**Folding camera quadcopter**

**Who and why**
- For beginners from about ten years up, who fly indoors and in calm air outdoors and carry the craft in a bag.
- The customer is a toy importer that relists its range every year and drops models with many returns. Worn or broken propellers and batteries must be easy to replace.

**Volume**
- 300,000 a year.

**Size and mass**
- Folded, with propellers and battery fitted: within 145 x 130 x 60 mm, the compartment of the carrying case.
- Open, rotors turning: within a 320 mm square.
- Ready to fly: 120 g at most.

**Use**
- 9 minutes of hover on one battery.
- Holds its height when the sticks are released.
- Flown by handset or phone, both at 2.4 GHz, with live video on the phone.
- The camera is set by hand, anywhere from level to straight down, and stays there.
- Each arm folds with no more than 2 N at its end, and none folds in flight.
- The battery is changed without tools and can't go in upside down.
- Blades are changed with one small cross-head screwdriver.
- The pilot can see where the nose points, and gets a low-battery signal.

**Safety and rough handling**
- If one rotor is blocked, all four lose power within 0.5 s.
- A push down on a propeller, or a landing on its back, must not put the drive out of order.

**Must fit**
- Our present propeller guards: two upright 2.6 mm pegs at each rotor, 9.5 mm from its axis, 39° to each side of the arm's outward line.
- Our present charging lead, with a micro-USB B plug.

**The maker**
- An injection moulder with hand-assembly benches.
- No mould may have more than two slides.
- Body walls much under 1 mm don't fill reliably in its tools.

## Design

**What the numbers ask for**

Mass decides most of this. I take 92 g as the nominal flying mass. With walls of about 1 mm it may reach 105 g, so I size the lift for that. A craft that has to climb and correct itself needs about one and a half times its weight in thrust, or some 40 g from each rotor.

For 9 minutes, hover power must stay near 11.5 W: 11.5 W x 0.15 h = 1.73 Wh. A 3.7 V, 600 mAh cell holds 2.22 Wh, so that uses 78 % of it.

**Large slow rotors, so a gear**

The simplest drive puts a small propeller straight on a coreless motor. A 65 mm propeller, though, needs about 112/65 = 1.7 times the hover power of a 112 mm one for the same lift. That means 20 W and about five minutes. I choose 112 mm, which turns at 7,800 rpm, takes 4.2 mN·m and gives an estimated 42 g. Four give 168 g, or 1.6 times 105 g.

An 8 x 16 mm coreless motor gives 0.94 mN·m at 39,000 rpm and 1.7 A. Through 5 to 1 that is 7,800 rpm and 4.7 mN·m, which leaves a tenth for gear losses.

A motor standing beside the rotor, with spur gears, would make the pod at least 4 mm taller, and there is little height to give away in two layers of arms. So the motor lies in the hollow arm. Its 9-tooth nylon pinion drives a 45-tooth acetal crown gear, module 0.3, on the upright shaft. Two bought sintered bronze bushes, 9.9 mm apart between centres, carry the shaft. Six slots over the motor let its heat out.

In flight the gear's hub lifts against the upper bush. At rest the rotor sinks 0.06 mm, until the propeller hub sits on a 1 mm web of the arm above that bush. A push on the propeller goes into the web, which is there to keep it from driving the bush out or jamming the teeth.

**Getting 283 mm into the case**

Open, the craft measures 283 x 256 mm over the blade tips. If all four arms folded at one height, each pod would have to lie beside the other arm, which takes 9.3 + 5.7 = 15 mm more on each side. With the rear arms outside, and their blades angled out to pass the front ones, the folded craft would be about 145 mm wide, against 130 allowed. So the arms fold in two layers: the front seam is 33.5 mm above the ground and the rear one 8 mm. The rear arms go first, because the front legs swing across their place. The top of a folded rear propeller stays 5 mm below the body's shoulder.

A rigid propeller lying along the folded rear arm would reach 27 mm past the nose and make the package 154 mm long. Each propeller therefore has two blades hinged on posts, which spin throws straight. At 7,800 rpm a blade pulls with 0.0005 kg x 0.028 m x (817 rad/s)² = 9 N, or under 2 MPa across its eye. The blades are polypropylene, which bends when it hits something. One screw in the cap frees both.

**Arms that stay open**

Each arm's root is a ring on a hollow 5.2 mm post, held down by ribs of the top shell. A screw runs up through each post into the top shell, so four screws make the hinges and close the body.

Friction alone would wear loose, and a separate spring and ball would add eight pieces. I cut a leaf from the lower shell's floor instead, with a wedge that clicks into the ring. In front it holds about 4.1 N/mm x 0.85 mm x 5.15 mm x tan 45° = 18 mN·m without friction. A rotor's reaction is 4.9 mN·m at most. With friction I expect up to 60 mN·m, which is 0.8 N at the rotor. The notches lie a little past the stops, so the leaf keeps pressing the arm home.

The rear leaf lies along its ring, which drags it deeper in as the arm unfolds. Its wedge has a 30° flank on that side and 50° on the other.

**Body, battery and camera**

At 300,000 a year the body, arms and camera head are moulded in ABS, with most walls 0.95 to 1.1 mm thick. The shells' windows are open to their stepped seam, so neither needs a slide. The nose face, with its grille and lamps, is a separate piece with one slide. The camera bracket has two.

The battery could hang on a lead and plug, but small hands pull on the wires. It slides in from the tail against two gold-plated phosphor bronze leaves, and a moulded latch holds it. Its two upper edges are bevelled and the door has the same shape, so upside down it doesn't enter. The charger and the micro-USB socket are in the pack.

The camera head hangs between two cheeks, with an O-ring on each pivot as a brake. It tilts from 10.5° up to 94° down. Pointing straight down, its face is 8.5 mm above the ground.

**Wires and electronics**

The flight board lies above the battery. It carries the controller, motion sensor, radio and four motor stages, and a barometer under open-cell foam that keeps out the rotors' draught. A blocked motor would draw about 7 A. The controller holds it to 2 A and stops all four after 0.3 s at that limit.

Two 0.7 mm leads from each motor run through the arm, are gripped by forks in its open root, leave at the ring and end in a keyed plug. An arm can then be replaced without soldering. The video board sits in the belly, and a ribbon with a spare loop runs from it to the camera.

**Assembly and service**

Each arm is finished first: upper bush, shaft with gear, propeller hub, motor, lower half with its bush, three screws. The hub is pressed on over a 0.4 mm feeler, which sets the float. Camera, nose, belly and board go into the lower shell. The arms drop on their posts and are plugged in, the top shell goes on, and four screws from below close it. Blades and battery come last. All 28 screws are cross-head.

**Check against the brief**

- Folded size: met, about 127 x 115 x 54 mm against 145 x 130 x 60 mm. The width is over the rear blades, which must angle outward past the body; over the pods it is 82 mm.
- Open size: met, 283 x 256 mm in a 320 mm square.
- Mass: 92 g nominal, 105 g as my upper estimate, 120 g allowed; to be weighed.
- 9 minutes: to be tested. At 105 g, hover power rises to about 14 W and 9 minutes would take 95 % of the cell. That is too little reserve, so at that mass it needs a larger cell.
- Height hold, radio and video: to be tested.
- Camera range: 10.5° up to 94° down. If the two lugs of the lower stop touched at just 90°, 0.1 mm too much on them would cost over 3°. So they are 0.2 mm shorter. They touch 3 mm behind the pivot, where 0.2/3 rad gives about 4° to spare, and a camera with up to 0.2 mm too much still reaches 90°. This and the hold are to be tested.
- Folding force and staying open: about 0.8 N of the 2 N allowed, and 18 against 4.9 mN·m; to be tested.
- Battery change: no tool, and one way up by 2.4 mm bevels against 0.2 mm of side play; met. The latch force, about 4 N, is to be tested.
- Blade change: met, one cross-head screw for each propeller.
- Nose direction: two nose lamps show it from ahead. From behind only the body's shape shows it; if a trial finds that too little, a tail lamp must be added. Low battery: the nose lamps and the blue roof strip flash, through the firmware; to be tested.
- Blocked rotor: 0.3 s at the current limit, in firmware; to be tested.
- Push on a propeller, or a landing on its back, where the front hubs touch first: the load goes into the web; its strength, and the hold of the bush that touches it, are to be tested.
- Guard pegs: size and place are as asked. At 9.5 mm from the axis their inner halves would merge into the pod's wall, and a guard couldn't slip over them. So each stands free in an open notch in the pod's shoulder, 6 mm across, which leaves (6 - 2.6)/2 = 1.7 mm round the peg. The notch's floor clears the gear by 0.4 mm; the peg rises 3.9 mm from it and ends 1.9 mm below the folded blades. The guards' fit is to be tested.
- Charging socket: met, a micro-USB B receptacle with its mouth 0.5 mm below the top of the battery's case.
- Slides: met, two at most.
- Walls: mostly 0.95 mm or more, but three short grooves on each hinge lug and the tops of the hollow hinge posts leave about 0.8 mm; their filling is to be tested. If it fails, the grooves must go and the posts get thicker.
- 300,000 a year: moulded, stamped and headed pieces suit it; line capacity is to be tested.

Weak spots still open:

- All four rotor reactions push toward folding. The leaf's preload on the open stop is only 6 to 8 mN·m by estimate, without friction. Before release the rotors' directions must be swapped, so that they press the arms open.
- The leaf stays bent by 0.4 mm while an arm is open, and ABS creeps. How much preload that leaves must be worked out.
- The 0.1 mm of play over a 6.8 mm ring lets a rotor move by about 1 mm. If that unsettles the flight, the ring needs a closer bore.
- About 7 A passes each battery contact at full power, so its heating has to be calculated and tested; if it runs too hot, the leaf must be made of a copper alloy that conducts better, as there is no room for a second one beside it.

design.py (build123d, millimetres) builds the pieces and their assembly, and ends with product, the parts list, where each made piece names the folder of its shop programs. Its other words: bodies: what moves as one, the first standing still; joins: how the copies of a body hold; joints: a tree, each at 0 in the pose drawn; after: joints that move first; holds_by: the pair that keeps a setting, or hand, or load; stops: copies that meet at the end of a range; couples: gears, screws, belts and cables; followers: pushed along until they touch; cables: drawn only; order: each copy with the way it comes from, and how far; show: about six seconds of the product at work; comes_out: pulls right out; bends: pressed aside as the other moves; limbs: a latch, tab or flap that bends as part of its piece; yearly: how many are made in a year; spec: the ratings, loads, sizes and flows of such a product; drives: what moves each axis; tools: tool points with their payload; balances: it walks, flies, swims or balances. Part 1 of 3:

FILE: design.py
"""A folding camera quadcopter with four geared coreless drives. The nose points to -y."""

import math
from functools import cache

from build123d import *


CUT, KEEP = Mode.SUBTRACT, Mode.INTERSECT
SIDES = (1, -1)
WALL, STOUT_WALL, ARM_WALL = 1, 1.1, 0.95  # floors; upright walls and small mouldings; upper halves of the arms
DRAFT, RIB_DRAFT = 1, 0.6
PLAY, SNUG = 0.2, 0.1  # between moulded faces that move; in the arms' hinges, over the battery and round pilots

# Thread-forming screws: thread, head, head height, pilot, clearance hole, counterbore
SMALL_SCREW = (1.4, 2.7, 1.16, 1.1, 1.55, 2.9)
BODY_SCREW = (1.7, 3.2, 1.41, 1.35, 1.9, 3.4)
SMALL_PILOT, SMALL_HOLE, SMALL_SINK = SMALL_SCREW[3:]
BODY_PILOT, BODY_HOLE, BODY_SINK = BODY_SCREW[3:]
BOSS_D = 3.1

# Body. Outlines are the +x half from nose to tail: x, y, corner radius
NOSE_PLAN = [(0, -74.2, 110), (15.7, -72.7, 4), (25.9, -61.8, 3), (28.3, -24.2, 2.4)]
NOSE_FOOT = [(0, -69.8, 110), (14.8, -68.6, 4), (24.5, -60.4, 3), (27.2, -24.6, 2.4)]
WAIST_PLAN = [(19.2, -15, 1.2), (17.8, 29, 12)]
TAIL_PLAN = [(13, 46.4, 3), (0, 47.2, 100)]
TAIL_TOP = [(12, 41, 3), (0, 42.2, 80)]
HULL_FRONT = (17, -45.6, 3.4)
LUG_PLAN = [(13, 7.5, 0), (26.7, 23.3, 1.6), (24.8, 37.8, 1.6), (13.4, 47.3, 3), (0, 48, 100)]
# Roof rows: y, height at the middle, x of the crease, its height, fall of the side facet
ROOF = [(-78, 44.7, 14.5, 44.3, 0.03), (-61, 46.7, 15, 46.1, 0.15), (-43, 47.9, 15, 47.1, 0.24), (-24, 48.3, 15, 47.4, 0.28),
        (-5, 47.7, 14.6, 46.7, 0.42), (14, 46.1, 14, 45, 0.52), (32, 43.4, 13.2, 42.3, 0.5), (50, 39, 12, 38, 0.45)]
ROOF_EDGE, LUG_EDGE, CREASE_BLEND = 0.9, 0.8, 1.2
LUG_ROOF = (16.2, 30.4, 14, 0.4, 0.09)  # x, z and y of its ridge, fall outward, fall to the tail
BROW_Z, SHOULDER_SEAM, WAIST_SEAM, LUG_SEAM = 43.3, 41.7, 28, 16.2
NOSE_Y = -61.4  # where the nose grille meets the shells
SHOULDER_Z, NOSE_KNEE = 33.5, 38
HULL_Z, HULL_SLOPE, TUB_Z = 13.5, 5, 7.3
BELLY_Z, BELLY_END = 5.5, 5
FLOOR_Z = HULL_Z + WALL
SHELF_Z = SHOULDER_Z + WALL
TUB_FLOOR = TUB_Z + WALL
LUG_GROOVES = (27.2, 1.5)  # y of the first of three, pitch
BUTTON_Y, BUTTON_D, BUTTON_GAP, BUTTON_NECK = -14.4, 8.4, 0.6, 3.6
SWITCH_Y, PLUNGER_GAP = BUTTON_Y - 3, 0.3  # far from the neck, which then bends least
STRIP_Y, STRIP_L, STRIP_W = 7, 23.4, 5
STRIP_PEGS = [(side * 4.3, STRIP_Y) for side in SIDES]
STRIP_SEAT = 43.6
GRILLE_ROWS, GRILLE_TOP, GRILLE_PITCH, GRILLE_SLOT = 4, 42.3, (3, 1.35), (2.3, 0.7)
GRILLE_DEPTH = 0.5  # its bars are too fine to fill without a wall behind them
EYE_X, EYE_Z, LAMP_Y = 21, 40.1, -61.7
EYE_FRAME = [(17.2, 38.2, 0.5), (20.4, 36.6, 0.5), (23.6, 38, 0.5), (23.6, 42.2, 0.5), (20.4, 42.2, 0.5)]
EYE_RIM, EYE_RISE, EYE_SINK = 0.7, 0.3, 0.3
NOSE_SCREWS = [(side * 7.5, -57) for side in SIDES]
NOSE_PEGS, PEG_D = [(side * 7.5, -62.5) for side in SIDES], 1.4  # on the camera's bracket, through shell and nose
BELLY_SCREWS = [(side * 12, y) for side in SIDES for y in (-39, 0.5)]
BELLY_SEAT, BELLY_SOCKET = 8, 1
WIRE_HOLE_Y = -39.5

# Arms. Their own frame: the rotor axis at the origin, +x outward, +y the way they fold, z = 0 on the seam
ARM_HALF, ROOT_HALF, ARM_TOP, ARM_BOTTOM = 5.7, 5.2, 9.8, -2.5
ROOT_Z, ROOT_TOP = 1.2, 8
RAMP_SKEW, RAMP_X, RAMP_RUN, STEP_RUN = 0.62, -53.4, 4.7, 2.2
POD_R, POD_TOP, POD_CROWN, POD_BOTTOM = 9.3, 11, 12.5, -3.4
VENTS, VENT_Y, VENT_W = [(-24.7, 3.8), (-18.5, 3.8), (-13.2, 2.5)], 2.7, 1.5  # x and length
SIDE_BOSS, SIDE_BOSS_TOP, COLLAR_D = (-10.8, 7.2), 6.4, 5
COLLAR_Z, COLLAR_SEAT, COLLAR_TOP = -2, -0.4, 0.8
ROOT_SCREW_X, ROOT_SCREW_Z = -41, -1
SHIELD_X, SHIELD_R, SHIELD_TOP, SHIELD_SHOULDER = 2.2, 8.8, 7, 3.6
CATCH_W, CATCH_Z, BARB = 5, (2.4, 5.2), 0.4
GUARD_PEG = (9.5, 39, 2.6, 11)  # radius, angle, diameter, top
GUARD_NOTCH = (6, 7.1)  # diameter and floor, which lies over the gear and over the lower half's loop
LEG_X, FOOT_X = 3.3, 4.7
RING_R, HUB_R, POST_D = 5.6, 3.7, 5.2
LEAD_D, LEAD_CLIPS, LEAD_Y, LEAD_Z = 0.7, (-55.5, -62), 2.5, 5.8  # two forks in the open root grip the motor's leads
LEAD_SLOT, LEAD_NIB = 2 * LEAD_D - 0.1, 42  # the forks' gap; bearing of a nib that pinches the leads against the rear hub
# A wedge on a tapered leaf clicks into the ring and holds the arm, open and folded
DETENT_R, DETENT_DEPTH, DETENT_BASE, DETENT_TIP, DETENT_L = 5.15, 0.95, 1.9, 0.4, 12
# The flanks that hold an arm open and folded. The rear leaf lies along the ring, which drags it deeper in as the arm unfolds, so that flank is shallow
DETENT_FLANKS = {"front": (45, 45), "rear": (50, 30)}
# The notches lie past the open and the folded stop: the leaf stays bent by so much and presses the arm on its stop,
# less in the box, where it would creep. It is drawn unbent
DETENT_BENT = (0.4, 0.15)
DETENT_LEAF = {"front": (5, 2), "rear": (4.2, 2)}  # width, and thickness at the root
DETENT_SLOT, DETENT_THIN = 0.8, 1.15
# pivot in the body, heading when open, seam height, pivot in the arm, fold, x of the top step, bearing of the detent in the body, bearing of the open stop in the arm, way of folding,
# sector of the ring where the leads leave, bearings of the ribs over the ring, the open stop's face: its angle to the arm and its distance from the pivot
ARMS = {"front": dict(pivot=(21.5, -38.5), heading=-27.3, z=33.5, root=(-72, 0), fold=109, step=-52, detent=270, stop=-37, way=1, gap=(74, 126), ribs=(270, 20, 140), abutment=(0, 5.18)),
        "rear": dict(pivot=(20.5, 30), heading=29.5, z=8, root=(-74.8, 6.3), fold=117, step=-55.5, detent=100, stop=-58, way=-1, gap=(58, 104), ribs=(80, 180, 300), abutment=(25, 8.05))}

# Drive: 9 to 45 teeth of module 0.3
MOTOR_D, MOTOR_L, MOTOR_SHAFT, MOTOR_X, MOTOR_Z = 8, 16, 1, -9.3, 3
CRADLES = (-11, -21.6)
MOTOR_PAD = (8, 3.6, 2.5)  # squeezed by 26 %, it keeps the can from turning in its cradles
MODULE, PINION_TEETH, CROWN_TEETH, SHIFT, PRESSURE, BACKLASH = 0.3, 9, 45, 0.3, 20, 0.1
RATIO = CROWN_TEETH / PINION_TEETH
# The rotor is drawn as it flies, lifted against the upper bush: the teeth work 0.59 deep, with a contact ratio of 1.2 to 1.3.
# At rest it sinks by its end float, until the propeller's hub lies on the web over that bush; the teeth then keep 0.03 of backlash and 0.05 at their tips.
END_FLOAT, TIP_CLEARANCE = 0.06, 0.11
PINION_TIP, PINION_ROOT, PINION_L, PINION_X = 1.74, 1.04, 3, -8.6
CROWN_IN, CROWN_OUT, CROWN_RIM, CROWN_TIP, CROWN_WEB, CROWN_T = 6.5, 7.4, 7.6, PINION_ROOT + TIP_CLEARANCE, PINION_TIP + TIP_CLEARANCE, 0.9
BUSH_BORE, BUSH_D, BUSH_L = 1.5, 4, 2
SHAFT_D, SHAFT_Z, SHAFT_L = BUSH_BORE - 0.04, -1.5, 16.2
TIP_D, TIP_L = 1.38, 4.5  # reduced, so that the knurl for the hub passes through the upper bush
KNURL_GRIP = 0.012  # the bores are this much under the plain size; the knurls' crests, which bite 0.08, are not drawn
LOWER_BUSH_Z, UPPER_BUSH_Z = -1.8, 8.1
THRUST_D = 3.6  # the gear's hub under the upper bush
WEB_Z, WEB_HOLE = UPPER_BUSH_Z + BUSH_L + WALL, 2  # the web backs that bush in flight, and keeps a push on the propeller off it
KNURLS = [(3.5, 8), (12.4, 15.7)]  # along the shaft, under the gear and under the hub

# Propeller, z as in the arm
HUB_Z, HUB_BOSS_D, PLATE_Z, PLATE_TOP, CAP_Z, CAP_TOP = WEB_Z + END_FLOAT, 8, 15.2, 16.4, 18.5, 20.1
FEELER, HUB_BORE_TOP = 0.4, SHAFT_Z + SHAFT_L + 0.3  # a feeler under the hub's skirt sets the end float, and the shaft doesn't bottom
HUB_W, PIN_X, PIN_D = 6.6, 6.4, 2.6
CAP_SEAT = CAP_Z + 0.8
BLADE_Z, EYE_T, EYE_D = (PLATE_TOP + CAP_Z) / 2, 1.9, 5.6
BLADE_PLAN = [(3.4, -3.4, 0.3), (11, -8.6, 6), (49.4, -3.7, 1.4), (49.4, 3.8, 1.4), (26, 6, 90), (8, 6.8, 7), (3.4, 4.4, 0.3)]
BLADE_ROWS = [(-6, 2, 1.1), (2, 13, 1.1), (10, 21, 1), (20, 19.5, 0.9), (30, 16.5, 0.85), (41, 13.5, 0.8), (53, 11, 0.8)]  # span, pitch angle, thickness
BLADE_DIMPLE = [(3.7, -1.6, 0.4), (8.7, -1.2, 1.1), (8.7, 1.3, 1.1), (3.7, 1.5, 0.4)]
CAMBER = 0.012
BLADE_FOLD = 91

# Camera head. Its own frame: x along the trunnions, y up, z forward
CAMERA_Y, CAMERA_Z = -55.4, 19.5
HEAD_HALF, HEAD_LOW, HEAD_HIGH, HEAD_FRONT, HEAD_BACK = 9.6, -5.4, 8.3, 11, 9.1
LENS_UP, LENS_D = (HEAD_LOW + HEAD_HIGH) / 2, 7
CHEEK_X, CHEEK_T, CHEEK_R, KNOB_R, KNOB_T, KNOB_X = 12.7, 1.6, 5.6, 4.2, 1.5, 16.8
CHEEK_RING_D, CHEEK_RING_X = 9.2, CHEEK_X + CHEEK_T + 0.4
NECK_D, STEM_D, CORD, SQUEEZE = 6.4, 4, 1, 0.2  # an O-ring on each stem brakes the head
CHIN_Z, CHIN_REAR = 29.4, -47.4
HEAD_PEGS = [(side * 7.3, 6) for side in SIDES]
MODULE_Z, MODULE_W, MODULE_RIBS = 3.5, 8.5, 3.2
TILT, TILT_SPARE = (-10.5, 94.3), 0.2  # the lower stop's lugs are so much too short to touch at 90 degrees

# Battery and boards
PACK_HALF, PACK_FRONT, PACK_REAR = 14.1, -19, 47.6
PACK_Z, PACK_SEAM, PACK_TOP = FLOOR_Z + 0.1, 16.8, 25.8
PACK_FLOOR = PACK_Z + WALL
PACK_KEY = 2.4  # both upper edges are bevelled, and the door has their shape: upside down, the pack doesn't enter
WELD_RIM, DIRECTOR = 1.35, (0.64, 0.3)  # the cover's rim; width and height of the ridge of 90 degrees on it, which the weld melts
# About 4 N under the latch's end lift its barb over the sill; the contacts then push the pack out by 1.3
LATCH_ROOT, LATCH_CATCH, LATCH_END, LATCH_HALF, LATCH_T, LATCH_BARB = 33.5, 46.45, 52, 5.4, 1.6, 1
LATCH_BAND = (8, 1.8)  # length and thickness of the floor at its root
GRIP_HALF, GRIP_END, GRIP_TOP = LATCH_HALF + 2, LATCH_END + 0.4, 20
CELL, CELL_Y, TAPE_T = (25, 42, 7.5), -3.5, 1.1
PCB_T = 0.8
PACK_BOARD, PACK_BOARD_R = (25.4, 9), 2.6
PACK_BOARD_Y, PACK_BOARD_Z = PACK_FRONT + WALL + 0.2 + PCB_T, PACK_FLOOR + PACK_BOARD[1] / 2
PACK_LEADS, SENSOR_LEAD, CHARGE_LAMP = [(side * 10.2, 2.4) for side in SIDES], (-6.8, 3), (6.6, 2.6)  # on that board, whose x runs against the product's
BOARD_Z, BOARD_HALF, BOARD_FRONT, BOARD_REAR = 30, 15.5, -35, 21
BOARD_TOP = BOARD_Z + PCB_T
BOARD_SCREWS = [(side * 12, -31.5) for side in SIDES]
BOARD_PEGS = [(x, y + 4.1) for x, y in BOARD_SCREWS]
LEDGES, GUIDE_X, RAIL_X = (-12, 3), PACK_HALF + PLAY + 0.15, 6.55
GUIDE_WALL, GUIDE_FLARE, GUIDE_LOW = (15.5, 19.6), (1.7, 3.6), 22.5  # from y to y; its mouth, outward and rearward; height of the mouth
FORK_X, FORK_Y, FORK_Z = 17.8, 19, 20.5  # where the rear leads are gripped, outside that wall
STOP_X, HOOK_Y = 4.95, PACK_FRONT + 2.6
CONTACT_X, CONTACT_Y, CONTACT_T, CONTACT_W, CONTACT_TAIL, CONTACT_PITCH = 8.5, -25.9, 0.25, 4.2, 0.8, 2.8
CONTACT_LEGS, CONTACT_BENDS = (0.85, 2.55, 9.6, 1.2), ((90, 0.75), (-67, 1), (-70, 1.2))  # tail, foot, leaf, tip; angle and inner radius
CONTACT_FREE = 5  # the knee is drawn 0.35 into its land, and the free leaf stands so many degrees further out: pressed back by 1.3 in all, with 1.5 N
CONTACT_HOLE, CONTACT_SHOULDER, CONTACT_SEAT = 1.2, 1.2, CONTACT_Y + 2.9
MOTOR_SOCKETS = [(side * 10.5, y) for y in (-15.5, 17) for side in SIDES]
LAMP_SOCKET, VIDEO_SOCKET = (-4, -32), (4.2, -32)
BAROMETER, FOAM, FOAM_HOLE = (0, -24.6), (7, 7, 2), 3.6
AERIAL_PAD = (0, 19.4)
VIDEO_BOARD, VIDEO_Y = (19, 30), -19

POSE = {"front right": (176, (88, 87)), "front left": (17, (-74, 0)), "rear right": (76, (64, -87)), "rear left": (118, (41, 18))}
CAMERA_POSE = 6


# Shapes that the mouldings share

def tan(degrees):
    return math.tan(math.radians(degrees))


def polar(radius, degrees, about=(0, 0)):
    return about[0] + radius * math.cos(math.radians(degrees)), about[1] + radius * math.sin(math.radians(degrees))


def both(half):
    """A whole outline from its +x half."""
    return [*half, *((-x, y, r) for x, y, r in reversed(half) if x)]


def oblong(x0, x1, y0, y1, r=0):
    (x0, x1), (y0, y1) = sorted((x0, x1)), sorted((y0, y1))
    return [(x0, y0, r), (x1, y0, r), (x1, y1, r), (x0, y1, r)]


def rim_edges(corners, z=0, inset=0):
    """Straights and arcs through corners (x, y, radius), anticlockwise, moved inward by inset."""
    turns = []
    for k, (x, y, r) in enumerate(corners):
        here = Vector(x, y, z)
        a, b = (here - Vector(*corners[k - 1][:2], z)).normalized(), (Vector(*corners[(k + 1) % len(corners)][:2], z) - here).normalized()
        here += Vector(-a.Y - b.Y, a.X + b.X) * (inset / (1 + a.dot(b)))
        r = r and max(r - math.copysign(1, a.cross(b).Z) * inset, 0.2)
        half = math.acos(a.dot(b)) / 2
        turns.append((here - a * r * math.tan(half), here + (b - a).normalized() * r * (1 / math.cos(half) - 1), here + b * r * math.tan(half)) if r else (here,))
    edges = []
    for turn, after in zip(turns, turns[1:] + turns[:1]):
        edges += [Edge.make_three_point_arc(*turn)] if len(turn) > 1 else []
        edges.append(Edge.make_line(turn[-1], after[0]))
    return edges


def rim(corners, z=0, inset=0):
    return Wire(rim_edges(corners, z, inset))


def lofted(*levels):
    """Straight walls through levels (corners, z, inset); flat where their edges are parallel."""
    rows = [rim_edges(*level) for level in levels]
    faces = [Face(Wire(rows[0])), Face(Wire(rows[-1]))]
    for lower, upper in zip(rows, rows[1:]):
        for a, b in zip(lower, upper):
            flat = a.geom_type == GeomType.LINE and (a % 0).cross(b % 0).length < 1e-9
            faces.append(Face(Wire.make_polygon([a @ 0, a @ 1, b @ 1, b @ 0])) if flat else Face.make_surface_from_curves(a, b))
    return Solid(Shell(faces))


def drafted(corners, z0, z1, inset=0, draft=DRAFT):
    """Has its outline at z0 and narrows toward z1."""
    return lofted((corners, z0, inset), (corners, z1, inset + abs(z1 - z0) * tan(draft)))


def swept(points, way):
    """A flat polygon drawn along way, to both sides."""
    return Solid.extrude(Face(Wire.make_polygon([Vector(p) - Vector(way) for p in points])), Vector(way) * 2)


def turned(profile, at=(0, 0)):
    """A profile (r, z) revolved about an upright axis."""
    return Solid.revolve(Face(Wire.make_polygon([(at[0] + r, at[1], z) for r, z in profile])), 360, Axis((*at, 0), (0, 0, 1)))


def post(at, d, z0, z1, lead=0, draft=RIB_DRAFT):
    """Stands on z0 and has its diameter at the tip, z1, with a lead-in chamfer."""
    tip = [(d / 2, z1 - math.copysign(lead, z1 - z0)), (d / 2 - lead, z1)] if lead else [(d / 2, z1)]
    return turned([(0, z0), (d / 2 + abs(z1 - z0) * tan(draft), z0), *tip, (0, z1)], at)


def bore(at, d, z0, z1, lead=0, draft=0):
    """Opens at z0, with a lead-in chamfer, and has its diameter at the far end, z1."""
    r = d / 2 + abs(z1 - z0) * tan(draft)
    mouth = [(r + lead, z0), (r, z0 + math.copysign(lead, z1 - z0))] if lead else [(r, z0)]
    return turned([(0, z0), *mouth, (d / 2, z1), (0, z1)], at)


def rib(x0, x1, y0, y1, z0, z1):
    """Stands on z0 and has its outline at the tip, z1."""
    return drafted(oblong(x0, x1, y0, y1), z1, z0, draft=-RIB_DRAFT)


def gusset(x, width, profile):
    """An upright rib about x with the side view profile (y, z), whose first corner is at its root; it has its width at the tip."""
    ys, zs = zip(*profile)
    tip = max(zs, key=lambda z: abs(z - zs[0]))
    past = math.copysign(1, tip - zs[0])
    return (rib(x - width / 2, x + width / 2, min(ys) - 1, max(ys) + 1, zs[0] - past, tip + past) & swept([(x, y, z) for y, z in profile], (width + 1, 0, 0))).solid()


def sector(at, radius, a0, a1):
    return [(*at, 0), *((*polar(radius, a0 + (a1 - a0) * k / 2, at), 0) for k in range(3))]


def mirrored(shape):
    return [shape, shape.mirror(Plane.YZ)]


# The body's skin; with an inset, the room inside it

def roof_row(row):
    """A crowned middle band, a soft crease and a flat facet to each side."""
    y, middle, crease, high, fall = row
    half = [(32, high - (32 - crease) * fall), (crease + CREASE_BLEND, high - CREASE_BLEND * fall), (crease, high),
            (crease - CREASE_BLEND, high + (middle - high) * 2 * CREASE_BLEND / crease), (crease / 3, middle)]
    run = [(x, y, z) for x, z in half]
    run += [(-x, y, z) for x, y, z in reversed(run)]
    joints = [run[0], *((Vector(a) + Vector(b)) / 2 for a, b in zip(run[1:-2], run[2:-1])), run[-1]]
    top = Edge.make_spline(joints, [(Vector(b) - Vector(a)) * (2 if k in (0, len(run) - 2) else 1) for k, (a, b) in enumerate(zip(run, run[1:]))], parameters=list(range(len(joints))), scale=False)
    path = [run[-1], (-32, y, 0), (32, y, 0), run[0]]
    return Wire([top, *(Edge.make_line(a, b) for a, b in zip(path, path[1:]))])


@cache
def under_roof(drop=0):
    return Pos(0, 0, -drop) * Solid.make_loft([roof_row(row) for row in ROOF])


def roof_z(y):
    return under_roof().find_intersection_points(Axis((0, y, 60), (0, 0, -1)))[0][0].Z


@cache
def canopy(inset=0):
    low, high = both(NOSE_PLAN + WAIST_PLAN + TAIL_PLAN), both(NOSE_PLAN + WAIST_PLAN + TAIL_TOP)
    walls = lofted(*((plan, z, inset + (z - WAIST_SEAM) * tan(DRAFT)) for plan, z in ((low, 14 - inset), (low, PACK_TOP + 1), (high, 50))))
    return (walls & under_roof(inset)).solid()


def under_lug_roof(drop=0):
    x, z, y, out, back = LUG_ROOF
    ridge, eave = z - drop, z - drop - (30 - x) * out
    return swept([(-30, y, 0), (30, y, 0), (30, y, eave), (x, y, ridge), (-x, y, ridge), (-30, y, eave)], (0, 40, -40 * back))


@cache
def lug_cover(inset=0):
    return (drafted(both(LUG_PLAN), LUG_SEAM - 1 - inset, 34, inset - 0.1, 2) & under_lug_roof(inset)).solid()


@cache
def shoulders(inset=0):
    inner = [(15, -10.7, 0)]
    top, foot = both(NOSE_PLAN + inner), both(NOSE_FOOT + inner)
    floor = min(inset, WALL)
    rise = floor / (NOSE_KNEE - SHOULDER_Z)
    foot = [(x + (u - x) * rise, y + (v - y) * rise, r) for (x, y, r), (u, v, _) in zip(foot, top)]
    return lofted((foot, SHOULDER_Z + floor, inset * 1.2), (top, NOSE_KNEE, inset + 0.65), (top, BROW_Z + 1 + inset, inset + 0.15))


def hull_level(z, inset):
    lean = (WAIST_SEAM - z) * tan(HULL_SLOPE if z < WAIST_SEAM else DRAFT)
    return both([HULL_FRONT, (*WAIST_PLAN[0][:2], 0), WAIST_PLAN[1], (12, 44, 0)]), z, inset + lean


@cache
def hull(inset=0):
    floor = min(inset, WALL)
    y, z = BELLY_END + inset, HULL_Z + floor
    step = swept([(0, -60, 0), (0, y + 0.3, 0), (0, y, z), (0, -60, z)], (30, 0, 0))
    return (lofted(*(hull_level(level, inset) for level in (TUB_Z + floor, WAIST_SEAM, BROW_Z + 0.5 + inset))) - step).solid()


@cache
def lug_tub(inset=0):
    return drafted(both(LUG_PLAN), LUG_SEAM + 1 + inset, TUB_Z + min(inset, WALL), inset - 0.1, 2)


@cache
def below_seam():
    steps = [(-120, BROW_Z), (NOSE_Y, BROW_Z), (NOSE_Y + 0.1, SHOULDER_SEAM), (-16, SHOULDER_SEAM), (-13.4, WAIST_SEAM), (10.6, WAIST_SEAM), (12, LUG_SEAM), (100, LUG_SEAM), (100, -40), (-120, -40)]
    return swept([(0, y, z) for y, z in steps], (80, 0, 0))


def pack_door(z, key=0):
    """The tail's opening from the seam to z, with its corners filled in by key."""
    half, lean = PACK_HALF + PLAY, abs(z - LUG_SEAM) * tan(DRAFT)
    start = LUG_SEAM - math.copysign(0.5, z - LUG_SEAM)
    side = [(half + lean, start), *([(half, z - key), (half - key, z)] if key else [(half, z)])]
    return swept([*((x, 50, z) for x, z in side), *((-x, 50, z) for x, z in reversed(side))], (0, 10, 0))


def upper_door():
    return pack_door(PACK_TOP + SNUG, PACK_KEY)


def nose_window(gap=0):
    """With a gap, the nose's side of it, drafted the other way."""
    return swept([(0, -90, SHELF_Z), (0, NOSE_Y - 0.1 - gap, SHELF_Z), (0, NOSE_Y - 5 * gap, BROW_Z), (0, -90, BROW_Z)], (40, 0, 0))


def arm_window(end):
    """The +x pocket that an arm sweeps; its two ends are the arm's stops."""
    arm = ARMS[end]
    way, offset = arm["way"], arm["root"][1]
    shut = arm["heading"] + way * arm["fold"]
    (turn, open_side), shut_side = arm["abutment"], ROOT_HALF + 0.15 - offset
    along = arm["heading"] - way * turn
    a = polar(open_side, along - way * 90, arm["pivot"])
    b = polar(shut_side, shut + way * 90, arm["pivot"])
    reach = (9, 25) if end == "front" else (13.5, 15)
    corners = [a, polar(reach[0], along, a), polar(18, (arm["heading"] + shut) / 2, arm["pivot"]), polar(reach[1], shut, b), b]
    corners += [polar(RING_R + PLAY, arm["heading"] - way * 120, arm["pivot"])] if end == "rear" else []
    sill = arm["z"] + ROOT_Z - PLAY
    pocket = drafted([(*c, 0) for c in corners[::way]], sill, sill + 9, draft=-DRAFT)
    # the front pocket squares off the wall's feather edge
    steps = [drafted(oblong(17, 20, -19, y), z, sill + 8, draft=-DRAFT) for y, z in ((-16.4, sill), (-14, sill + 2.5))]
    return pocket.fuse(*steps) if end == "front" else pocket


def hinge_levels(end):
    """Floor, underside of the ring, screw seat and top of the post."""
    ring = ARMS[end]["z"] + ROOT_Z
    return SHELF_Z if end == "front" else TUB_FLOOR, ring, ring + 1.2, ARMS[end]["z"] + ROOT_TOP + SNUG / 2


def detent_tab(end, side=1, margin=0):
    """x0, x1, y0, y1 of the spring under a ring, with a margin on its three free sides. The front one is rooted toward the nose, the rear one inboard."""
    x, y = polar(DETENT_R, ARMS[end]["detent"], ARMS[end]["pivot"])
    width = DETENT_LEAF[end][0]
    if end == "front":
        return side * (x + 1.5 - width - margin), side * (x + 1.5 + margin), y - DETENT_L, y + 0.8 + margin
    return side * (x - DETENT_L), side * (x + 1.1 + margin), y - 0.8 - margin, y - 0.8 + width + margin


def detent_pad(end):
    """Thickens the leaf toward its root, and the floor behind that: to the side wall in front, to the rail at the rear."""
    (x0, x1, y0, y1), floor = detent_tab(end), hinge_levels(end)[0]
    thin, thick = floor - WALL + DETENT_THIN, floor - WALL + DETENT_LEAF[end][1]
    side = [(-3.5, floor - 0.3), (-3.2, thick), (0, thick), (DETENT_L - 2.6, thin), (DETENT_L + 1.4, thin), (DETENT_L + 1.4, floor - 0.3)]
    if end == "front":
        leaf = swept([((x0 + x1) / 2, y0 + along, z) for along, z in side], ((x1 - x0) / 2 + 0.3, 0, 0))
        return leaf + (drafted(oblong(x0 - 4, x1 + 4, y0 - 4, y0 - 0.1), floor - 0.4, thick + 0.2) & shoulders(WALL / 2))
    leaf = swept([(x0 + along, (y0 + y1) / 2, z) for along, z in side], (0, (y1 - y0) / 2 + 0.3, 0))
    return leaf + rib(0, RAIL_X, (y0 + y1) / 2 - 0.55, (y0 + y1) / 2 + 0.55, floor - 0.4, thick + 2)


def detent_wedge(flanks, foot, half, base=math.inf):
    """The bump or its notch, about the pivot, with its flanks toward -y and +y, no longer than base. It rises from foot; the ring's underside is z = 0."""
    runs = [min(DETENT_DEPTH / tan(flank), (base - DETENT_TIP) / 2) for flank in flanks]
    minus, plus = ([(DETENT_TIP / 2 + run + 0.03, foot), (DETENT_TIP / 2 + run, DETENT_DEPTH - run * tan(flank)), (DETENT_TIP / 2, DETENT_DEPTH)] for run, flank in zip(runs, flanks))
    return swept([*((DETENT_R, y, z) for y, z in plus), *((DETENT_R, -y, z) for y, z in reversed(minus))], (half, 0, 0))


def hook_line():
    """The end stop's face and the underside of its hook (y, z), from the floor up."""
    return [(PACK_FRONT - 0.3, HULL_Z + 0.5), (PACK_FRONT - 0.1, PACK_TOP + SNUG), (HOOK_Y, PACK_TOP + SNUG), (HOOK_Y + 1.4, PACK_TOP + 0.9)]


def guide_wall():
    """Beside the pack, with a flared mouth; it carries the board under the rear plugs and keeps the rear leads, in a fork, out of the tunnel."""
    (y0, y1), (out, back), x = GUIDE_WALL, GUIDE_FLARE, GUIDE_X
    plan = [(x, y0, 0), (x + WALL, y0, 0), (x + WALL, y1 - 0.2, 0), (x + out + 0.9, y1 + back - 0.4, 0), (x + out, y1 + back, 0), (x, y1, 0)]
    wall = drafted(plan, BOARD_Z, TUB_Z + 0.5, draft=-RIB_DRAFT) - swept([(x, y1 - 1, BOARD_Z + 1), (x, y1 + 0.6, GUIDE_LOW), (x, 30, GUIDE_LOW), (x, 30, BOARD_Z + 1)], (9, 0, 0))
    fork = rib(x + 0.5, FORK_X + 1.8, FORK_Y - 0.5, FORK_Y + 0.5, TUB_Z + 0.5, FORK_Z + 2.4)
    return wall + (fork - Pos(FORK_X, FORK_Y, FORK_Z) * Rot(0, 0, 90) * lead_slot())


def lead_slot():
    """A fork's gap for two leads along x; it opens upward, with a lead-in."""
    side = [(LEAD_SLOT / 2, -LEAD_D / 2), (LEAD_SLOT / 2 + 0.02, 1.8), (LEAD_SLOT / 2 + 0.3, 2.5)]
    return swept([*((0, y, z) for y, z in side), *((0, -y, z) for y, z in reversed(side))], (1, 0, 0))


def hinge_sinks():
    return [bore((side * ARMS[end]["pivot"][0], ARMS[end]["pivot"][1]), BODY_SINK, hinge_levels(end)[0] - 1, hinge_levels(end)[2], 0.2, DRAFT) for end in ARMS for side in SIDES]


# Body pieces

def make_top_shell():
    with BuildPart() as shell:
        add(canopy())
        fillet(shell.faces().sort_by(Axis.Z)[-1].edges(), ROOF_EDGE)
        with BuildPart() as lugs:
            add(lug_cover())
            fillet([edge for edge in lugs.edges() if edge.bounding_box().min.Z > LUG_SEAM + 3 and abs(edge.center().X) > LUG_ROOF[0] + 1], LUG_EDGE)
        add([canopy(STOUT_WALL), lug_cover(STOUT_WALL)], mode=CUT)
        add([below_seam(), upper_door()], mode=CUT)
        # three grooves on each hinge lug
        (x0, y0, _), (x1, y1, _) = LUG_PLAN[1:3]
        for y in (LUG_GROOVES[0] + k * LUG_GROOVES[1] for k in range(3)):
            x = x0 + (x1 - x0) * (y - y0) / (y1 - y0)
            add(mirrored(drafted(oblong(x - 0.3, x + 1, y - 0.3, y + 0.3), LUG_SEAM + 0.8, 28, draft=-DRAFT)), mode=CUT)
        # hinge bosses with three ribs that keep the rings down, board posts and a rib over the battery
        inside = []
        for end, arm in ARMS.items():
            _, _, seat, top = hinge_levels(end)
            roof = (under_roof if end == "front" else under_lug_roof)(WALL / 2)
            boss = post(arm["pivot"], BODY_SINK - 0.15, 48, seat + 1, 0.3, RIB_DRAFT)
            ribs = [Location((*arm["pivot"], 0), (0, 0, angle)) * rib(0, reach, -0.55, 0.55, 48, top) for angle, reach in zip(arm["ribs"], (DETENT_R, HUB_R, HUB_R))]
            inside += mirrored((boss.fuse(*ribs) & roof).solid() - bore(arm["pivot"], BODY_PILOT, seat + 1, seat + 6.6, 0.2))
        posts = [post((side * (BOARD_HALF - 1), LEDGES[1]), 1.8, 48, BOARD_TOP, 0.3) for side in SIDES]
        inside += [(shape & under_roof(WALL / 2)).solid() for shape in (*posts, rib(-0.5, 0.5, 34, 38, 48, PACK_TOP + SNUG))]
        add(inside)
        # the button is a tab of the roof, with a plunger over the switch
        with BuildSketch(Plane.XY.offset(44)):
            with Locations((0, BUTTON_Y)):
                Circle(BUTTON_D / 2 + BUTTON_GAP)
            with Locations((0, BUTTON_Y + BUTTON_D / 2 + 0.3)):
                Rectangle(BUTTON_NECK + 2 * BUTTON_GAP, 1.8)
                Rectangle(BUTTON_NECK, 3, mode=CUT)
            with Locations((0, BUTTON_Y)):
                Circle(BUTTON_D / 2, mode=CUT)
        extrude(amount=6, mode=CUT)
        add(post((0, SWITCH_Y), 1.8, roof_z(SWITCH_Y) - WALL / 2, BOARD_TOP + TACT_H + PLUNGER_GAP))
        # window and pegs for the light strip
        with BuildSketch(Plane.XY.offset(42)):
            with Locations((0, STRIP_Y)):
                SlotOverall(STRIP_L + 0.2, STRIP_W + 0.2, rotation=90)
        extrude(amount=8, mode=CUT)
        for peg in STRIP_PEGS:
            add([post(peg, 2.4, roof_z(STRIP_Y) - 0.6, STRIP_SEAT), post(peg, 1.4, STRIP_SEAT, STRIP_SEAT - 1.6, 0.2, 0)])
    return shell.part


def make_lower_shell():
    with BuildPart() as shell:
        add([hull(), shoulders(), lug_tub()])
        add([hull(STOUT_WALL), shoulders(STOUT_WALL), lug_tub(STOUT_WALL)], mode=CUT)
        add(below_seam(), mode=KEEP)
        split(bisect_by=Plane.XY.offset(SHOULDER_SEAM), keep=Keep.BOTTOM)
        add([nose_window(), pack_door(FLOOR_Z), *mirrored(arm_window("front")), *mirrored(arm_window("rear"))], mode=CUT)
        # hinge posts, each with a thrust collar and a detent spring cut from the floor
        for end, arm in ARMS.items():
            floor, ring, seat, top = hinge_levels(end)
            add(mirrored(post(arm["pivot"], 2 * HUB_R - 0.8, floor - 0.5, ring - SNUG / 2)) + mirrored(post(arm["pivot"], POST_D, floor - 0.5, top, 0.3)))
            add(mirrored(bore(arm["pivot"], BODY_SINK, top, seat + 1, 0.2, DRAFT)) + mirrored(bore(arm["pivot"], BODY_HOLE, seat - 1, top)), mode=CUT)
            add(mirrored(detent_pad(end)))
            with BuildSketch(Plane.XY.offset(floor - 1.2)):
                for side in SIDES:
                    add(Face(rim(oblong(*detent_tab(end, side, DETENT_SLOT)))))
                    add(Face(rim(oblong(*detent_tab(end, side)))), mode=CUT)
            extrude(amount=0.3 + DETENT_LEAF[end][1], mode=CUT)
            add(mirrored(Location((*arm["pivot"], ring), (0, 0, arm["detent"])) * detent_wedge(DETENT_FLANKS[end][::arm["way"]], floor - 0.5 - ring, 0.55, DETENT_BASE)))
        add(hinge_sinks(), mode=CUT)
        # battery tunnel: rails, a flat land for the latch, ramped side guides that are also the board's ledges, and end stops that hook over the pack
        add(mirrored(rib(RAIL_X - 0.5, RAIL_X + 0.5, BELLY_END + 0.5, 43, TUB_Z + 0.5, FLOOR_Z)))
        add(rib(-RAIL_X, RAIL_X, LATCH_CATCH + 0.05, LATCH_CATCH + 0.7, TUB_Z + 0.5, FLOOR_Z))
        for y in LEDGES:
            guide = drafted([(GUIDE_X, y - 0.55, 0), (22, y - 0.55, 0), (22, y + 0.55, 0), (GUIDE_X + 0.6, y + 0.55, 0), (GUIDE_X, y - 0.1, 0)], BOARD_Z, HULL_Z + 0.5, draft=-RIB_DRAFT)
            guide = (guide & hull(WALL / 2)).solid() - Solid.make_box(9, 4, 4, Plane((17.3, y - 2, WAIST_SEAM - 0.1)))
            add(mirrored(guide))
        add(mirrored(guide_wall()))
        add(mirrored(gusset(STOP_X, WALL, [*hook_line(), (HOOK_Y + 1.35, PACK_TOP + 2), (PACK_FRONT - 2.2, PACK_TOP + 2), (PACK_FRONT - 3.6, HULL_Z + 0.5)])))
        # bosses and pegs for the flight board, and seats that clamp the contacts' feet against it
        for at, peg in zip(BOARD_SCREWS, BOARD_PEGS):
            add([post(at, BOSS_D, HULL_Z + 0.5, BOARD_Z), rib(at[0] - 0.55, at[0] + 0.55, at[1], peg[1], HULL_Z + 0.5, BOARD_Z - 2)])
            add([post(peg, PEG_D + 0.6, HULL_Z + 0.5, BOARD_Z), post(peg, PEG_D, BOARD_Z, BOARD_TOP + 0.6, 0.3, 0)])
            add(bore(at, SMALL_PILOT, BOARD_Z, BOARD_Z - 5, 0.2), mode=CUT)
        add(mirrored(rib(CONTACT_X - 1.4, CONTACT_X + 1.4, CONTACT_SEAT - 0.5, CONTACT_SEAT + 0.5, HULL_Z + 0.5, BOARD_Z - CONTACT_T)))
        # bosses for the belly cover, holes for the nose, the video leads and cooling air
        for at in BELLY_SCREWS:
            add(post(at, BOSS_D, HULL_Z + 0.4, BELLY_SEAT + WALL, 0.2))
            add(bore(at, SMALL_PILOT, BELLY_SEAT + WALL, HULL_Z + 0.1, 0.2), mode=CUT)
        add([bore(at, SMALL_HOLE, SHELF_Z + 1, SHOULDER_Z - 1) for at in NOSE_SCREWS], mode=CUT)
        add([bore(at, PEG_D + SNUG / 2, SHOULDER_Z, SHELF_Z + 1, 0.2) for at in NOSE_PEGS], mode=CUT)
        with BuildSketch(Plane.XY.offset(HULL_Z - 1)):
            with Locations((0, WIRE_HOLE_Y)):
                RectangleRounded(17, 5, 1)
            with Locations((0, -30.5)):
                RectangleRounded(17, 9, 2)
            add(Face(rim(oblong(-9.5, 9.5, PACK_FRONT - 0.25, 2.5, 1.5))))
        extrude(amount=1 + WALL, mode=CUT)
    return shell.part


def eye_bores():
    profile = [(0, 0), (1.53, 0), (1.53, 3.2), (1.7, 4.6), (1.7, 14), (0, 14)]
    return [Location((side * EYE_X, LAMP_Y + 0.2, EYE_Z), (90, 0, 0)) * turned(profile) for side in SIDES]


def grille_slots():
    """A column in the middle and six to each side; the outer ones end along the eye's frame."""
    slots, (width, height) = [], GRILLE_SLOT
    for row in range(GRILLE_ROWS):
        z, reach = GRILLE_TOP - row * GRILLE_PITCH[1], 18.9 - row * 1.1
        for k in range(7):
            x0 = k * GRILLE_PITCH[0] - width / 2
            x1 = min(x0 + width, reach)
            if x1 - x0 > 0.8:
                slot = Solid.make_box(x1 - x0, 10, height, Plane((x0, -77, z - height / 2)))
                slots += mirrored(slot) if k else [slot]
    return slots


def make_nose_grille():
    with BuildPart() as nose:
        add(shoulders())
        add(shoulders(STOUT_WALL + GRILLE_DEPTH), mode=CUT)
        add(nose_window(0.05), mode=KEEP)
        # foot with holes for two screws and two pegs, and a block for each lamp
        add((drafted(both([(13, -74, 0), (25, -63, 0), (11, -62, 1), (10.5, -54, 2)]), SHELF_Z, SHELF_Z + STOUT_WALL) & shoulders(0.5)).solid())
        add(mirrored((drafted(oblong(EYE_X - 2.8, EYE_X + 2.8, -70, LAMP_Y), SHELF_Z, BROW_Z - 0.4) & shoulders(1)).solid()))
        add([bore(at, SMALL_HOLE, SHELF_Z + STOUT_WALL, SHOULDER_Z) for at in NOSE_SCREWS], mode=CUT)
        add([bore(at, PEG_D + SNUG, SHELF_Z + STOUT_WALL, SHOULDER_Z) for at in NOSE_PEGS], mode=CUT)
        add(Compound(grille_slots()) - shoulders(GRILLE_DEPTH), mode=CUT)
        # a five-sided raised rim and a recess round each eye
        bezel, frame = (Solid.extrude(Face(Plane.XZ.offset(y) * rim(EYE_FRAME, 0, inset)), (0, -20, 0)) for y, inset in ((61.9, -EYE_RIM), (58, 0)))
        add(mirrored(((bezel & shoulders(-EYE_RISE)) - shoulders(0.6)).solid()))
        add(mirrored((frame - shoulders(EYE_SINK)).solid()), mode=CUT)
        add(eye_bores(), mode=CUT)
    return nose.part


def strip_room():
    room = drafted(oblong(-1.4, 1.4, STRIP_Y - STRIP_L / 2 + 1.1, STRIP_Y + STRIP_L / 2 - 1.1, 1.3), STRIP_SEAT - 1.5, 49)
    return (room & under_roof(WALL * 1.1)).solid()


def make_light_strip():
    with BuildPart() as strip:
        add(drafted(oblong(-STRIP_W / 2, STRIP_W / 2, STRIP_Y - STRIP_L / 2, STRIP_Y + STRIP_L / 2, STRIP_W / 2 - 0.1), STRIP_SEAT - 1, 49, -0.06))
        add(under_roof(-0.15), mode=KEEP)
        add(drafted(oblong(-6.2, 6.2, STRIP_Y - 2, STRIP_Y + 2, 1.9), STRIP_SEAT - 1, STRIP_SEAT))
        # hollow underneath, located on two pegs and solvent-bonded to their shoulders
        add(strip_room(), mode=CUT)
        add([bore(peg, 1.5, STRIP_SEAT, STRIP_SEAT - 1, 0.15) for peg in STRIP_PEGS], mode=CUT)
    return strip.part


def belly(inset=0):
    x, y, r = HULL_FRONT
    plan = both([(x, y, r), (*WAIST_PLAN[0][:2], 0), (18.55, BELLY_END + 1.1, 3.2)])
    return lofted(*((plan, z, inset + (WAIST_SEAM - z) * tan(HULL_SLOPE)) for z in (BELLY_Z + inset, HULL_Z + inset)))


def ribbon_notch():
    return Solid.make_box(8, 4, 3, Plane((-4, -46, HULL_Z - 1.6)))


def make_belly_cover():
    with BuildPart() as cover:
        add(belly())
        fillet(cover.edges().group_by(Axis.Z)[0], 0.6)
        add(belly(WALL), mode=CUT)
        add(ribbon_notch(), mode=CUT)
        # screw wells with sockets for the shell's bosses, cooling slots and the aerial's hole
        for at in BELLY_SCREWS:
            add(post(at, COLLAR_D, BELLY_Z + 0.5, BELLY_SEAT + WALL + BELLY_SOCKET))
            add(bore(at, BOSS_D + SNUG, BELLY_SEAT + WALL + BELLY_SOCKET, BELLY_SEAT + WALL, 0.3, RIB_DRAFT), mode=CUT)
            add([bore(at, SMALL_SINK, BELLY_Z, BELLY_SEAT, 0.2), bore(at, SMALL_HOLE, BELLY_Z, HULL_Z)], mode=CUT)
        with BuildSketch(Plane.XY.offset(BELLY_Z - 1)):
            with Locations((0, VIDEO_Y)), GridLocations(25, 4, 2, 6):
                SlotOverall(4, 1.4)
            with Locations((6, 0.4)):
                SlotOverall(6, 1.8, rotation=90)
        extrude(amount=3, mode=CUT)
    return cover.part


def chin(inset=0):
    levels = ((15.25, -68.45, CHIN_REAR, SHOULDER_Z), (15.2, -68.4, CHIN_REAR - 0.05, SHOULDER_Z - 0.7), (10.6, -66.4, CHIN_REAR - 0.4, CHIN_Z))
    return lofted(*((oblong(inset * 0.5 - half, half - inset * 0.5, front, rear, 1.8), z, inset * 1.1) for half, front, rear, z in levels))


def between_cheeks():
    return rib(-CHEEK_X + 0.15, CHEEK_X - 0.15, -80, -30, 5, SHOULDER_Z + 1)


def make_camera_bracket():
    with BuildPart() as bracket:
        add(chin())
        add(chin(STOUT_WALL) - Solid.make_box(40, 40, CHIN_Z + STOUT_WALL, Plane((-20, -75, 0))), mode=CUT)
        with BuildPart(mode=Mode.PRIVATE) as cheek:
            with BuildSketch(Plane.YZ.offset(CHEEK_X - 1)):
                with Locations((CAMERA_Y, CAMERA_Z)):
                    Circle(CHEEK_R)
                    Polygon((-3, 0), (CHEEK_R - 0.4, 0), (CHEEK_R - 0.4, SHOULDER_Z - CAMERA_Z), (-3, SHOULDER_Z - CAMERA_Z), align=None)
            extrude(amount=CHEEK_T + 1)
            add(pivot_place(1) * post((0, 0), CHEEK_RING_D, CHEEK_X + 1, CHEEK_RING_X))
            add([between_cheeks(), pivot_place(1) * bore((0, 0), NECK_D, CHEEK_RING_X, CHEEK_X - 1, 0.3)], mode=CUT)
        add(mirrored(cheek.part))
        for at in NOSE_SCREWS:
            add(post(at, BOSS_D + 0.3, CHIN_Z + 0.5, SHOULDER_Z))
            add(bore(at, SMALL_PILOT, SHOULDER_Z, CHIN_Z, 0.2), mode=CUT)
        for at in NOSE_PEGS:
            add([post(at, PEG_D + 0.8, CHIN_Z + 0.5, SHOULDER_Z), post(at, PEG_D, SHOULDER_Z, SHELF_Z + STOUT_WALL + 0.3, 0.3, 0)])
    return bracket.part


def pivot_place(side):
    return Location((0, CAMERA_Y, CAMERA_Z), (0, side * 90, 0))


def make_camera_pivot():
    """A knob with a neck that is bonded into the cheek, and a hollow stem for the head; z is its distance from the middle."""
    outer, neck, stem = CHEEK_RING_X, NECK_D / 2 - 0.05, STEM_D / 2
    with BuildPart() as pivot:
        with BuildSketch(Plane.XZ):
            Polygon((0, KNOB_X), (KNOB_R - 0.45, KNOB_X), (KNOB_R - 0.05, KNOB_X - 0.4), (KNOB_R, KNOB_X - KNOB_T), (neck + 0.5, KNOB_X - KNOB_T), (neck + 0.5, outer), (neck, outer),
                    (neck, CHEEK_X + 0.2), (neck - 0.2, CHEEK_X), (stem, CHEEK_X), (stem, HEAD_HALF + 0.3), (stem - 0.3, HEAD_HALF), (0, HEAD_HALF), align=None)
        revolve(axis=Axis.Z)
        add(bore((0, 0), 1.6, HEAD_HALF, outer, 0, RIB_DRAFT), mode=CUT)
    return pivot.part


def make_friction_ring():
    with BuildPart() as ring:
        Torus((STEM_D + CORD) / 2, CORD / 2)
    return ring.part


def trunnions():
    x = CHEEK_X - CORD * (1 - SQUEEZE)
    return [Rot(0, side * 90, 0) * turned([(0, HEAD_HALF - 1), (5, HEAD_HALF - 1), (5, x - 0.06), (STEM_D / 2, x), (0, x)]) for side in SIDES]


def trunnion_room():
    x, r = HEAD_HALF + 0.6, (STEM_D + PLAY) / 2
    half = [(3.7, x - 0.06), (r, x), (r, CHEEK_X), (0, CHEEK_X)]
    return Rot(0, 90, 0) * turned([*((r, -z) for r, z in reversed(half)), *half])


def head_wall(z, inset=0):
    return drafted(oblong(-HEAD_HALF, HEAD_HALF, HEAD_LOW, HEAD_HIGH, 2.2), 0, z, inset)


def make_camera_front():
    with BuildPart() as front:
        add(head_wall(HEAD_FRONT))
        fillet(front.edges().group_by(Axis.Z)[-1], 0.5)
        add(trunnions())
        split(bisect_by=Plane.XY, keep=Keep.TOP)
        add([head_wall(HEAD_FRONT - 2, STOUT_WALL), trunnion_room()], mode=CUT)
        add(drafted(oblong(-6.6, 6.6, LENS_UP - 4.2, LENS_UP + 4.2, 1.6), HEAD_FRONT, HEAD_FRONT - 0.9, draft=15), mode=CUT)
        add(bore((0, LENS_UP), LENS_D, HEAD_FRONT - 2, HEAD_FRONT, 0.2), mode=CUT)
        for x, y in HEAD_PEGS:
            add(post((x, y), 3.6, HEAD_FRONT - 1.5, 0))
            add(bore((x, y), 1.5, 0, 3, 0.2), mode=CUT)
        flat = MODULE_W / 2 + 0.02
        side = [(flat, HEAD_FRONT - 1.6), (flat + 0.04, MODULE_Z + 2), (flat + 0.5, MODULE_Z + 1), (flat + 1.9, MODULE_Z + 1), (flat + 1.9, HEAD_FRONT - 1.6)]
        add([gusset(across * MODULE_RIBS, WALL, [(LENS_UP + up * y, z) for y, z in side]) for across in SIDES for up in SIDES])
    return front.part


def head_barrel(inset=0):
    return (head_wall(-12, inset) & Solid.make_cylinder(HEAD_BACK - inset, 40, Plane((-20, 0, 0), (0, 0, 1), (1, 0, 0)))).solid()


def make_camera_back():
    with BuildPart() as back:
        add([head_barrel(), *trunnions()])
        split(bisect_by=Plane.XY, keep=Keep.BOTTOM)
        # two lugs meet the chin when the lens looks a little past straight down
        add(mirrored(rib(5.4, 7.4, -3, -1.6, -7, CAMERA_Z - CHIN_Z + TILT_SPARE)))
        add([head_barrel(STOUT_WALL), trunnion_room()], mode=CUT)
        # pegs, a post behind the camera module and the ribbon's slot
        posts = [*(post(at, 2.8, -10, 0) for at in HEAD_PEGS), post((0, LENS_UP + 2), 2, -10, MODULE_Z, 0.2)]
        add([(shape & Solid.make_cylinder(HEAD_BACK - WALL / 2, 40, Plane((-20, 0, 0), (0, 1, 0), (1, 0, 0)))).solid() for shape in posts])
        add([post(at, 1.4, 0, 2.4, 0.2, 0) for at in HEAD_PEGS])
        with BuildSketch(Plane.XY.offset(-6)):
            with Locations((0, -2)):
                Rectangle(7, 1.4)
        extrude(amount=-5, mode=CUT)
    return back.part


# Arms

def ramp(points):
    """A side view (x, z) drawn across the arm on the slant of its steps."""
    return swept([(x, 0, z) for x, z in points], (40 * RAMP_SKEW, 40, 0))


def below_arm_seam():
    x = RAMP_X + RAMP_RUN * ROOT_Z / (ROOT_Z - ARM_BOTTOM)
    return ramp([(-140, -60), (80, -60), (80, 0), (x, 0), (RAMP_X, ROOT_Z), (-140, ROOT_Z)])


def beam_plan(end):
    x, y = ARMS[end]["root"]
    outer, inner = [(-58, -ROOT_HALF, 0), (-46, -ARM_HALF, 0), (-3, -ARM_HALF, 0)], [(-3, ARM_HALF, 0), (-46, ARM_HALF, 0), (-52, ROOT_HALF, 0)]
    if not y:
        return [(x, -ROOT_HALF, 0), *outer, *inner, (x, ROOT_HALF, 0)]
    return [(x - 3.6, y - 3, 0), (x + 4.6, -ROOT_HALF, 5), *outer, *inner, (x + 9, ROOT_HALF, 5), (x + 2.8, y + 3.4, 0)]


def pod(inset=0):
    r = POD_R - inset
    return turned([(0, -1), (r + tan(DRAFT), -1), (r - 0.18, POD_TOP - 0.5 - inset * 0.6), (r - 0.6, POD_TOP - inset), (7.9 - inset / 2, POD_TOP - inset),
                   (7.6 - inset / 2, POD_TOP + 0.7 - inset), (4.2, POD_CROWN - inset), (0, POD_CROWN - inset)])

@cache
def arm_skin(end, inset=0):
    """Beam, ring and pod of an upper half; with an inset, the room inside."""
    step, top, low = ARMS[end]["step"] + inset / 2, ARM_TOP - inset, ROOT_TOP - inset
    beam = drafted(beam_plan(end), -1, 12, inset - tan(DRAFT)) + post(ARMS[end]["root"], 2 * (RING_R - inset) - 0.2, -1, 12)
    return (beam - ramp([(-140, low), (step, low), (step + STEP_RUN, top), (60, top), (60, 20), (-140, 20)]) + pod(inset)).solid()


def motor_seat():
    return Solid.make_cylinder(MOTOR_D / 2 - 0.02, MOTOR_L, Plane((MOTOR_X - MOTOR_L, 0, MOTOR_Z), z_dir=(1, 0, 0)))


def side_bosses():
    return [(SIDE_BOSS[0], side * SIDE_BOSS[1]) for side in SIDES]


def guard_pegs():
    return [polar(GUARD_PEG[0], side * GUARD_PEG[1]) for side in SIDES]


def guard_notch(at, wall=0):
    """Room for a guard round its peg, open upward and outward; with a wall, the pocket that closes the pod there."""
    return bore(at, GUARD_NOTCH[0] + 2 * wall, POD_CROWN + 1, GUARD_NOTCH[1] - wall, draft=DRAFT)


def lead_gap(end):
    return drafted(sector(ARMS[end]["root"], 7.5, *ARMS[end]["gap"]), 0, 10, draft=DRAFT)


def vents():
    return [drafted(oblong(x - length / 2, x + length / 2, side * VENT_Y - VENT_W / 2, side * VENT_Y + VENT_W / 2, 0.55), ARM_TOP + 0.3, ARM_TOP - ARM_WALL - 0.1)
            for x, length in VENTS for side in SIDES]


def arm_upper(end):
    arm = ARMS[end]
    root = arm["root"]
    with BuildPart() as upper:
        add(arm_skin(end))
        add(drafted(oblong(-8.3, -4, -7, 7, 0.5), -1, ARM_TOP + 0.5))
        add(arm_skin(end, ARM_WALL), mode=CUT)
        add(lead_gap(end), mode=CUT)
        # hinge hub, webs to the ring and the open stop, a keel along the open root, and a rim with the two detent notches
        add(post(root, 2 * HUB_R, ROOT_TOP, ROOT_Z))
        webs = [Location((*root, 0), (0, 0, angle)) * rib(2, 15, -0.5, 0.5, ARM_TOP, ROOT_Z + 1) for angle in (150, 225, arm["stop"])]
        webs.append(rib(root[0] + 3.4, RAMP_X + 2, -0.5, 0.5, ARM_TOP, ROOT_Z + 0.2))
        add([(web & arm_skin(end, ARM_WALL / 2)).solid() for web in webs])
        add(bore(root, POST_D + SNUG, ROOT_Z, ROOT_TOP, 0.3, RIB_DRAFT), mode=CUT)
        notch = (arm["way"] * (arm["detent"] - arm["heading"])) % 360
        track = turned([(RING_R - ARM_WALL - 0.05, ROOT_Z), (RING_R - 0.1, ROOT_Z), (RING_R - 0.04, ROOT_TOP - 0.5), (RING_R - ARM_WALL - 0.12, ROOT_TOP - 0.5)], root)
        add((track & drafted(sector(root, 9, 225, notch + 18), 0, 10, draft=-DRAFT)).solid())
        add(below_arm_seam(), mode=CUT)
        vee = Pos(0, 0, ROOT_Z) * detent_wedge(DETENT_FLANKS[end], -0.1, 0.9)
        past = [math.degrees(bent / tan(flank) / DETENT_R) for bent, flank in zip(DETENT_BENT, DETENT_FLANKS[end])]
        add([Location((*root, 0), (0, 0, angle)) * vee for angle in (notch + past[0], notch - arm["fold"] - past[1])], mode=CUT)
        # forks and a nib that keep the leads up under the roof
        for x in LEAD_CLIPS:
            add(rib(x - 0.5, x + 0.5, 0, ROOT_HALF - ARM_WALL / 2, ROOT_TOP - ARM_WALL / 2, LEAD_Z - 2.4) - Pos(x, LEAD_Y, LEAD_Z) * Rot(180, 0, 0) * lead_slot())
        if end == "rear":
            add(Location((*root, 0), (0, 0, LEAD_NIB)) * rib(HUB_R + LEAD_D - 0.02, RING_R - ARM_WALL / 2, -0.45, 0.45, ROOT_TOP - ARM_WALL / 2, ROOT_Z + 2.6))
        # motor cradles and end stops
        half, roof = ARM_HALF - ARM_WALL / 2, ARM_TOP - ARM_WALL / 2
        add([rib(x - 0.5, x + 0.5, -half, half, roof, MOTOR_Z + 0.3) - motor_seat() for x in CRADLES])
        add([rib(MOTOR_X + 0.05, MOTOR_X + 1.05, -half, half, roof, MOTOR_Z + 2.4), rib(MOTOR_X - MOTOR_L - 1.3, MOTOR_X - MOTOR_L - 0.3, -half, half, roof, MOTOR_Z + 2.4)])
        # seat of the upper bush, the web over it, and a recess for the propeller hub
        add(post((0, 0), BUSH_D + 2.4, POD_CROWN - 0.5, UPPER_BUSH_Z))
        add([bore((0, 0), BUSH_D - 0.04, UPPER_BUSH_Z, UPPER_BUSH_Z + BUSH_L, 0.3), bore((0, 0), WEB_HOLE, UPPER_BUSH_Z, POD_CROWN), bore((0, 0), 4.5, POD_CROWN, WEB_Z)], mode=CUT)
        # screw bosses
        for x, y in side_bosses():
            add([post((x, y), BOSS_D - 0.1, COLLAR_TOP, SIDE_BOSS_TOP, 0.4), drafted(oblong(x - 0.9, x + 0.9, y * 0.72, y), COLLAR_TOP, SIDE_BOSS_TOP - 0.5)])
            add(bore((x, y), SMALL_PILOT, COLLAR_TOP, SIDE_BOSS_TOP - 0.8, 0.2), mode=CUT)
        add(post((ROOT_SCREW_X, 0), BOSS_D, roof, 0))
        add(bore((ROOT_SCREW_X, 0), SMALL_PILOT, 0, 5.5, 0.2), mode=CUT)
        # notches with free pegs for a propeller guard, and the barb for the lower half's loop
        add([(guard_notch(at, ARM_WALL) & pod(ARM_WALL / 2)).solid() for at in guard_pegs()])
        add([guard_notch(at) for at in guard_pegs()], mode=CUT)
        add([post(at, GUARD_PEG[2], SHIELD_SHOULDER + 0.1, GUARD_PEG[3], 0.4) - (pod(ARM_WALL / 2) - guard_notch(at, ARM_WALL / 2)).solid() for at in guard_pegs()])
        add(swept([(POD_R - 0.6, 0, CATCH_Z[0] + 0.2), (POD_R + BARB, 0, CATCH_Z[1] - 0.9), (POD_R + BARB, 0, CATCH_Z[1] - 0.05), (POD_R - 0.6, 0, CATCH_Z[1] - 0.05)], (0, CATCH_W / 2 - 0.6, 0)))
        add(vents(), mode=CUT)
    return upper.part


@cache
def arm_tray(inset=0):
    """Beam and pod of a lower half; with an inset, the room inside."""
    x, z = RAMP_X + inset * 0.6, ARM_BOTTOM + inset
    beam = drafted(beam_plan("front"), 1, -4, inset - tan(2), 2) - ramp([(-140, ROOT_Z + inset), (x, ROOT_Z + inset), (x + RAMP_RUN, z), (60, z), (60, -9), (-140, -9)])
    r, z = POD_R - inset, POD_BOTTOM + inset
    return (beam + turned([(0, 1), (r + tan(2), 1), (r - 0.1, z + 0.6), (r - 0.7, z), (0, z)])).solid()


def catch_window():
    return Solid.make_box(40, CATCH_W, CATCH_Z[1] - CATCH_Z[0], Plane((POD_R - 0.6, -CATCH_W / 2, CATCH_Z[0])))


def tray_sinks():
    return [*(bore(at, SMALL_SINK, COLLAR_Z - 0.5, COLLAR_SEAT, 0, DRAFT) for at in side_bosses()), bore((ROOT_SCREW_X, 0), SMALL_SINK, ARM_BOTTOM, ROOT_SCREW_Z, 0.15)]


def leg_core():
    return lofted((oblong(BUSH_D / 2 + 0.7, LEG_X + 3.4, -3.7, 3.7, 1.9), -1.5, 0), (oblong(BUSH_D / 2 + 1.1, LEG_X + 1.7, -2.1, 2.1, 0.9), -30, 0))


def foot_core():
    return bore((FOOT_X, 0), 1.8, -1.5, 1.1 - ARMS["rear"]["z"], 0, 5)
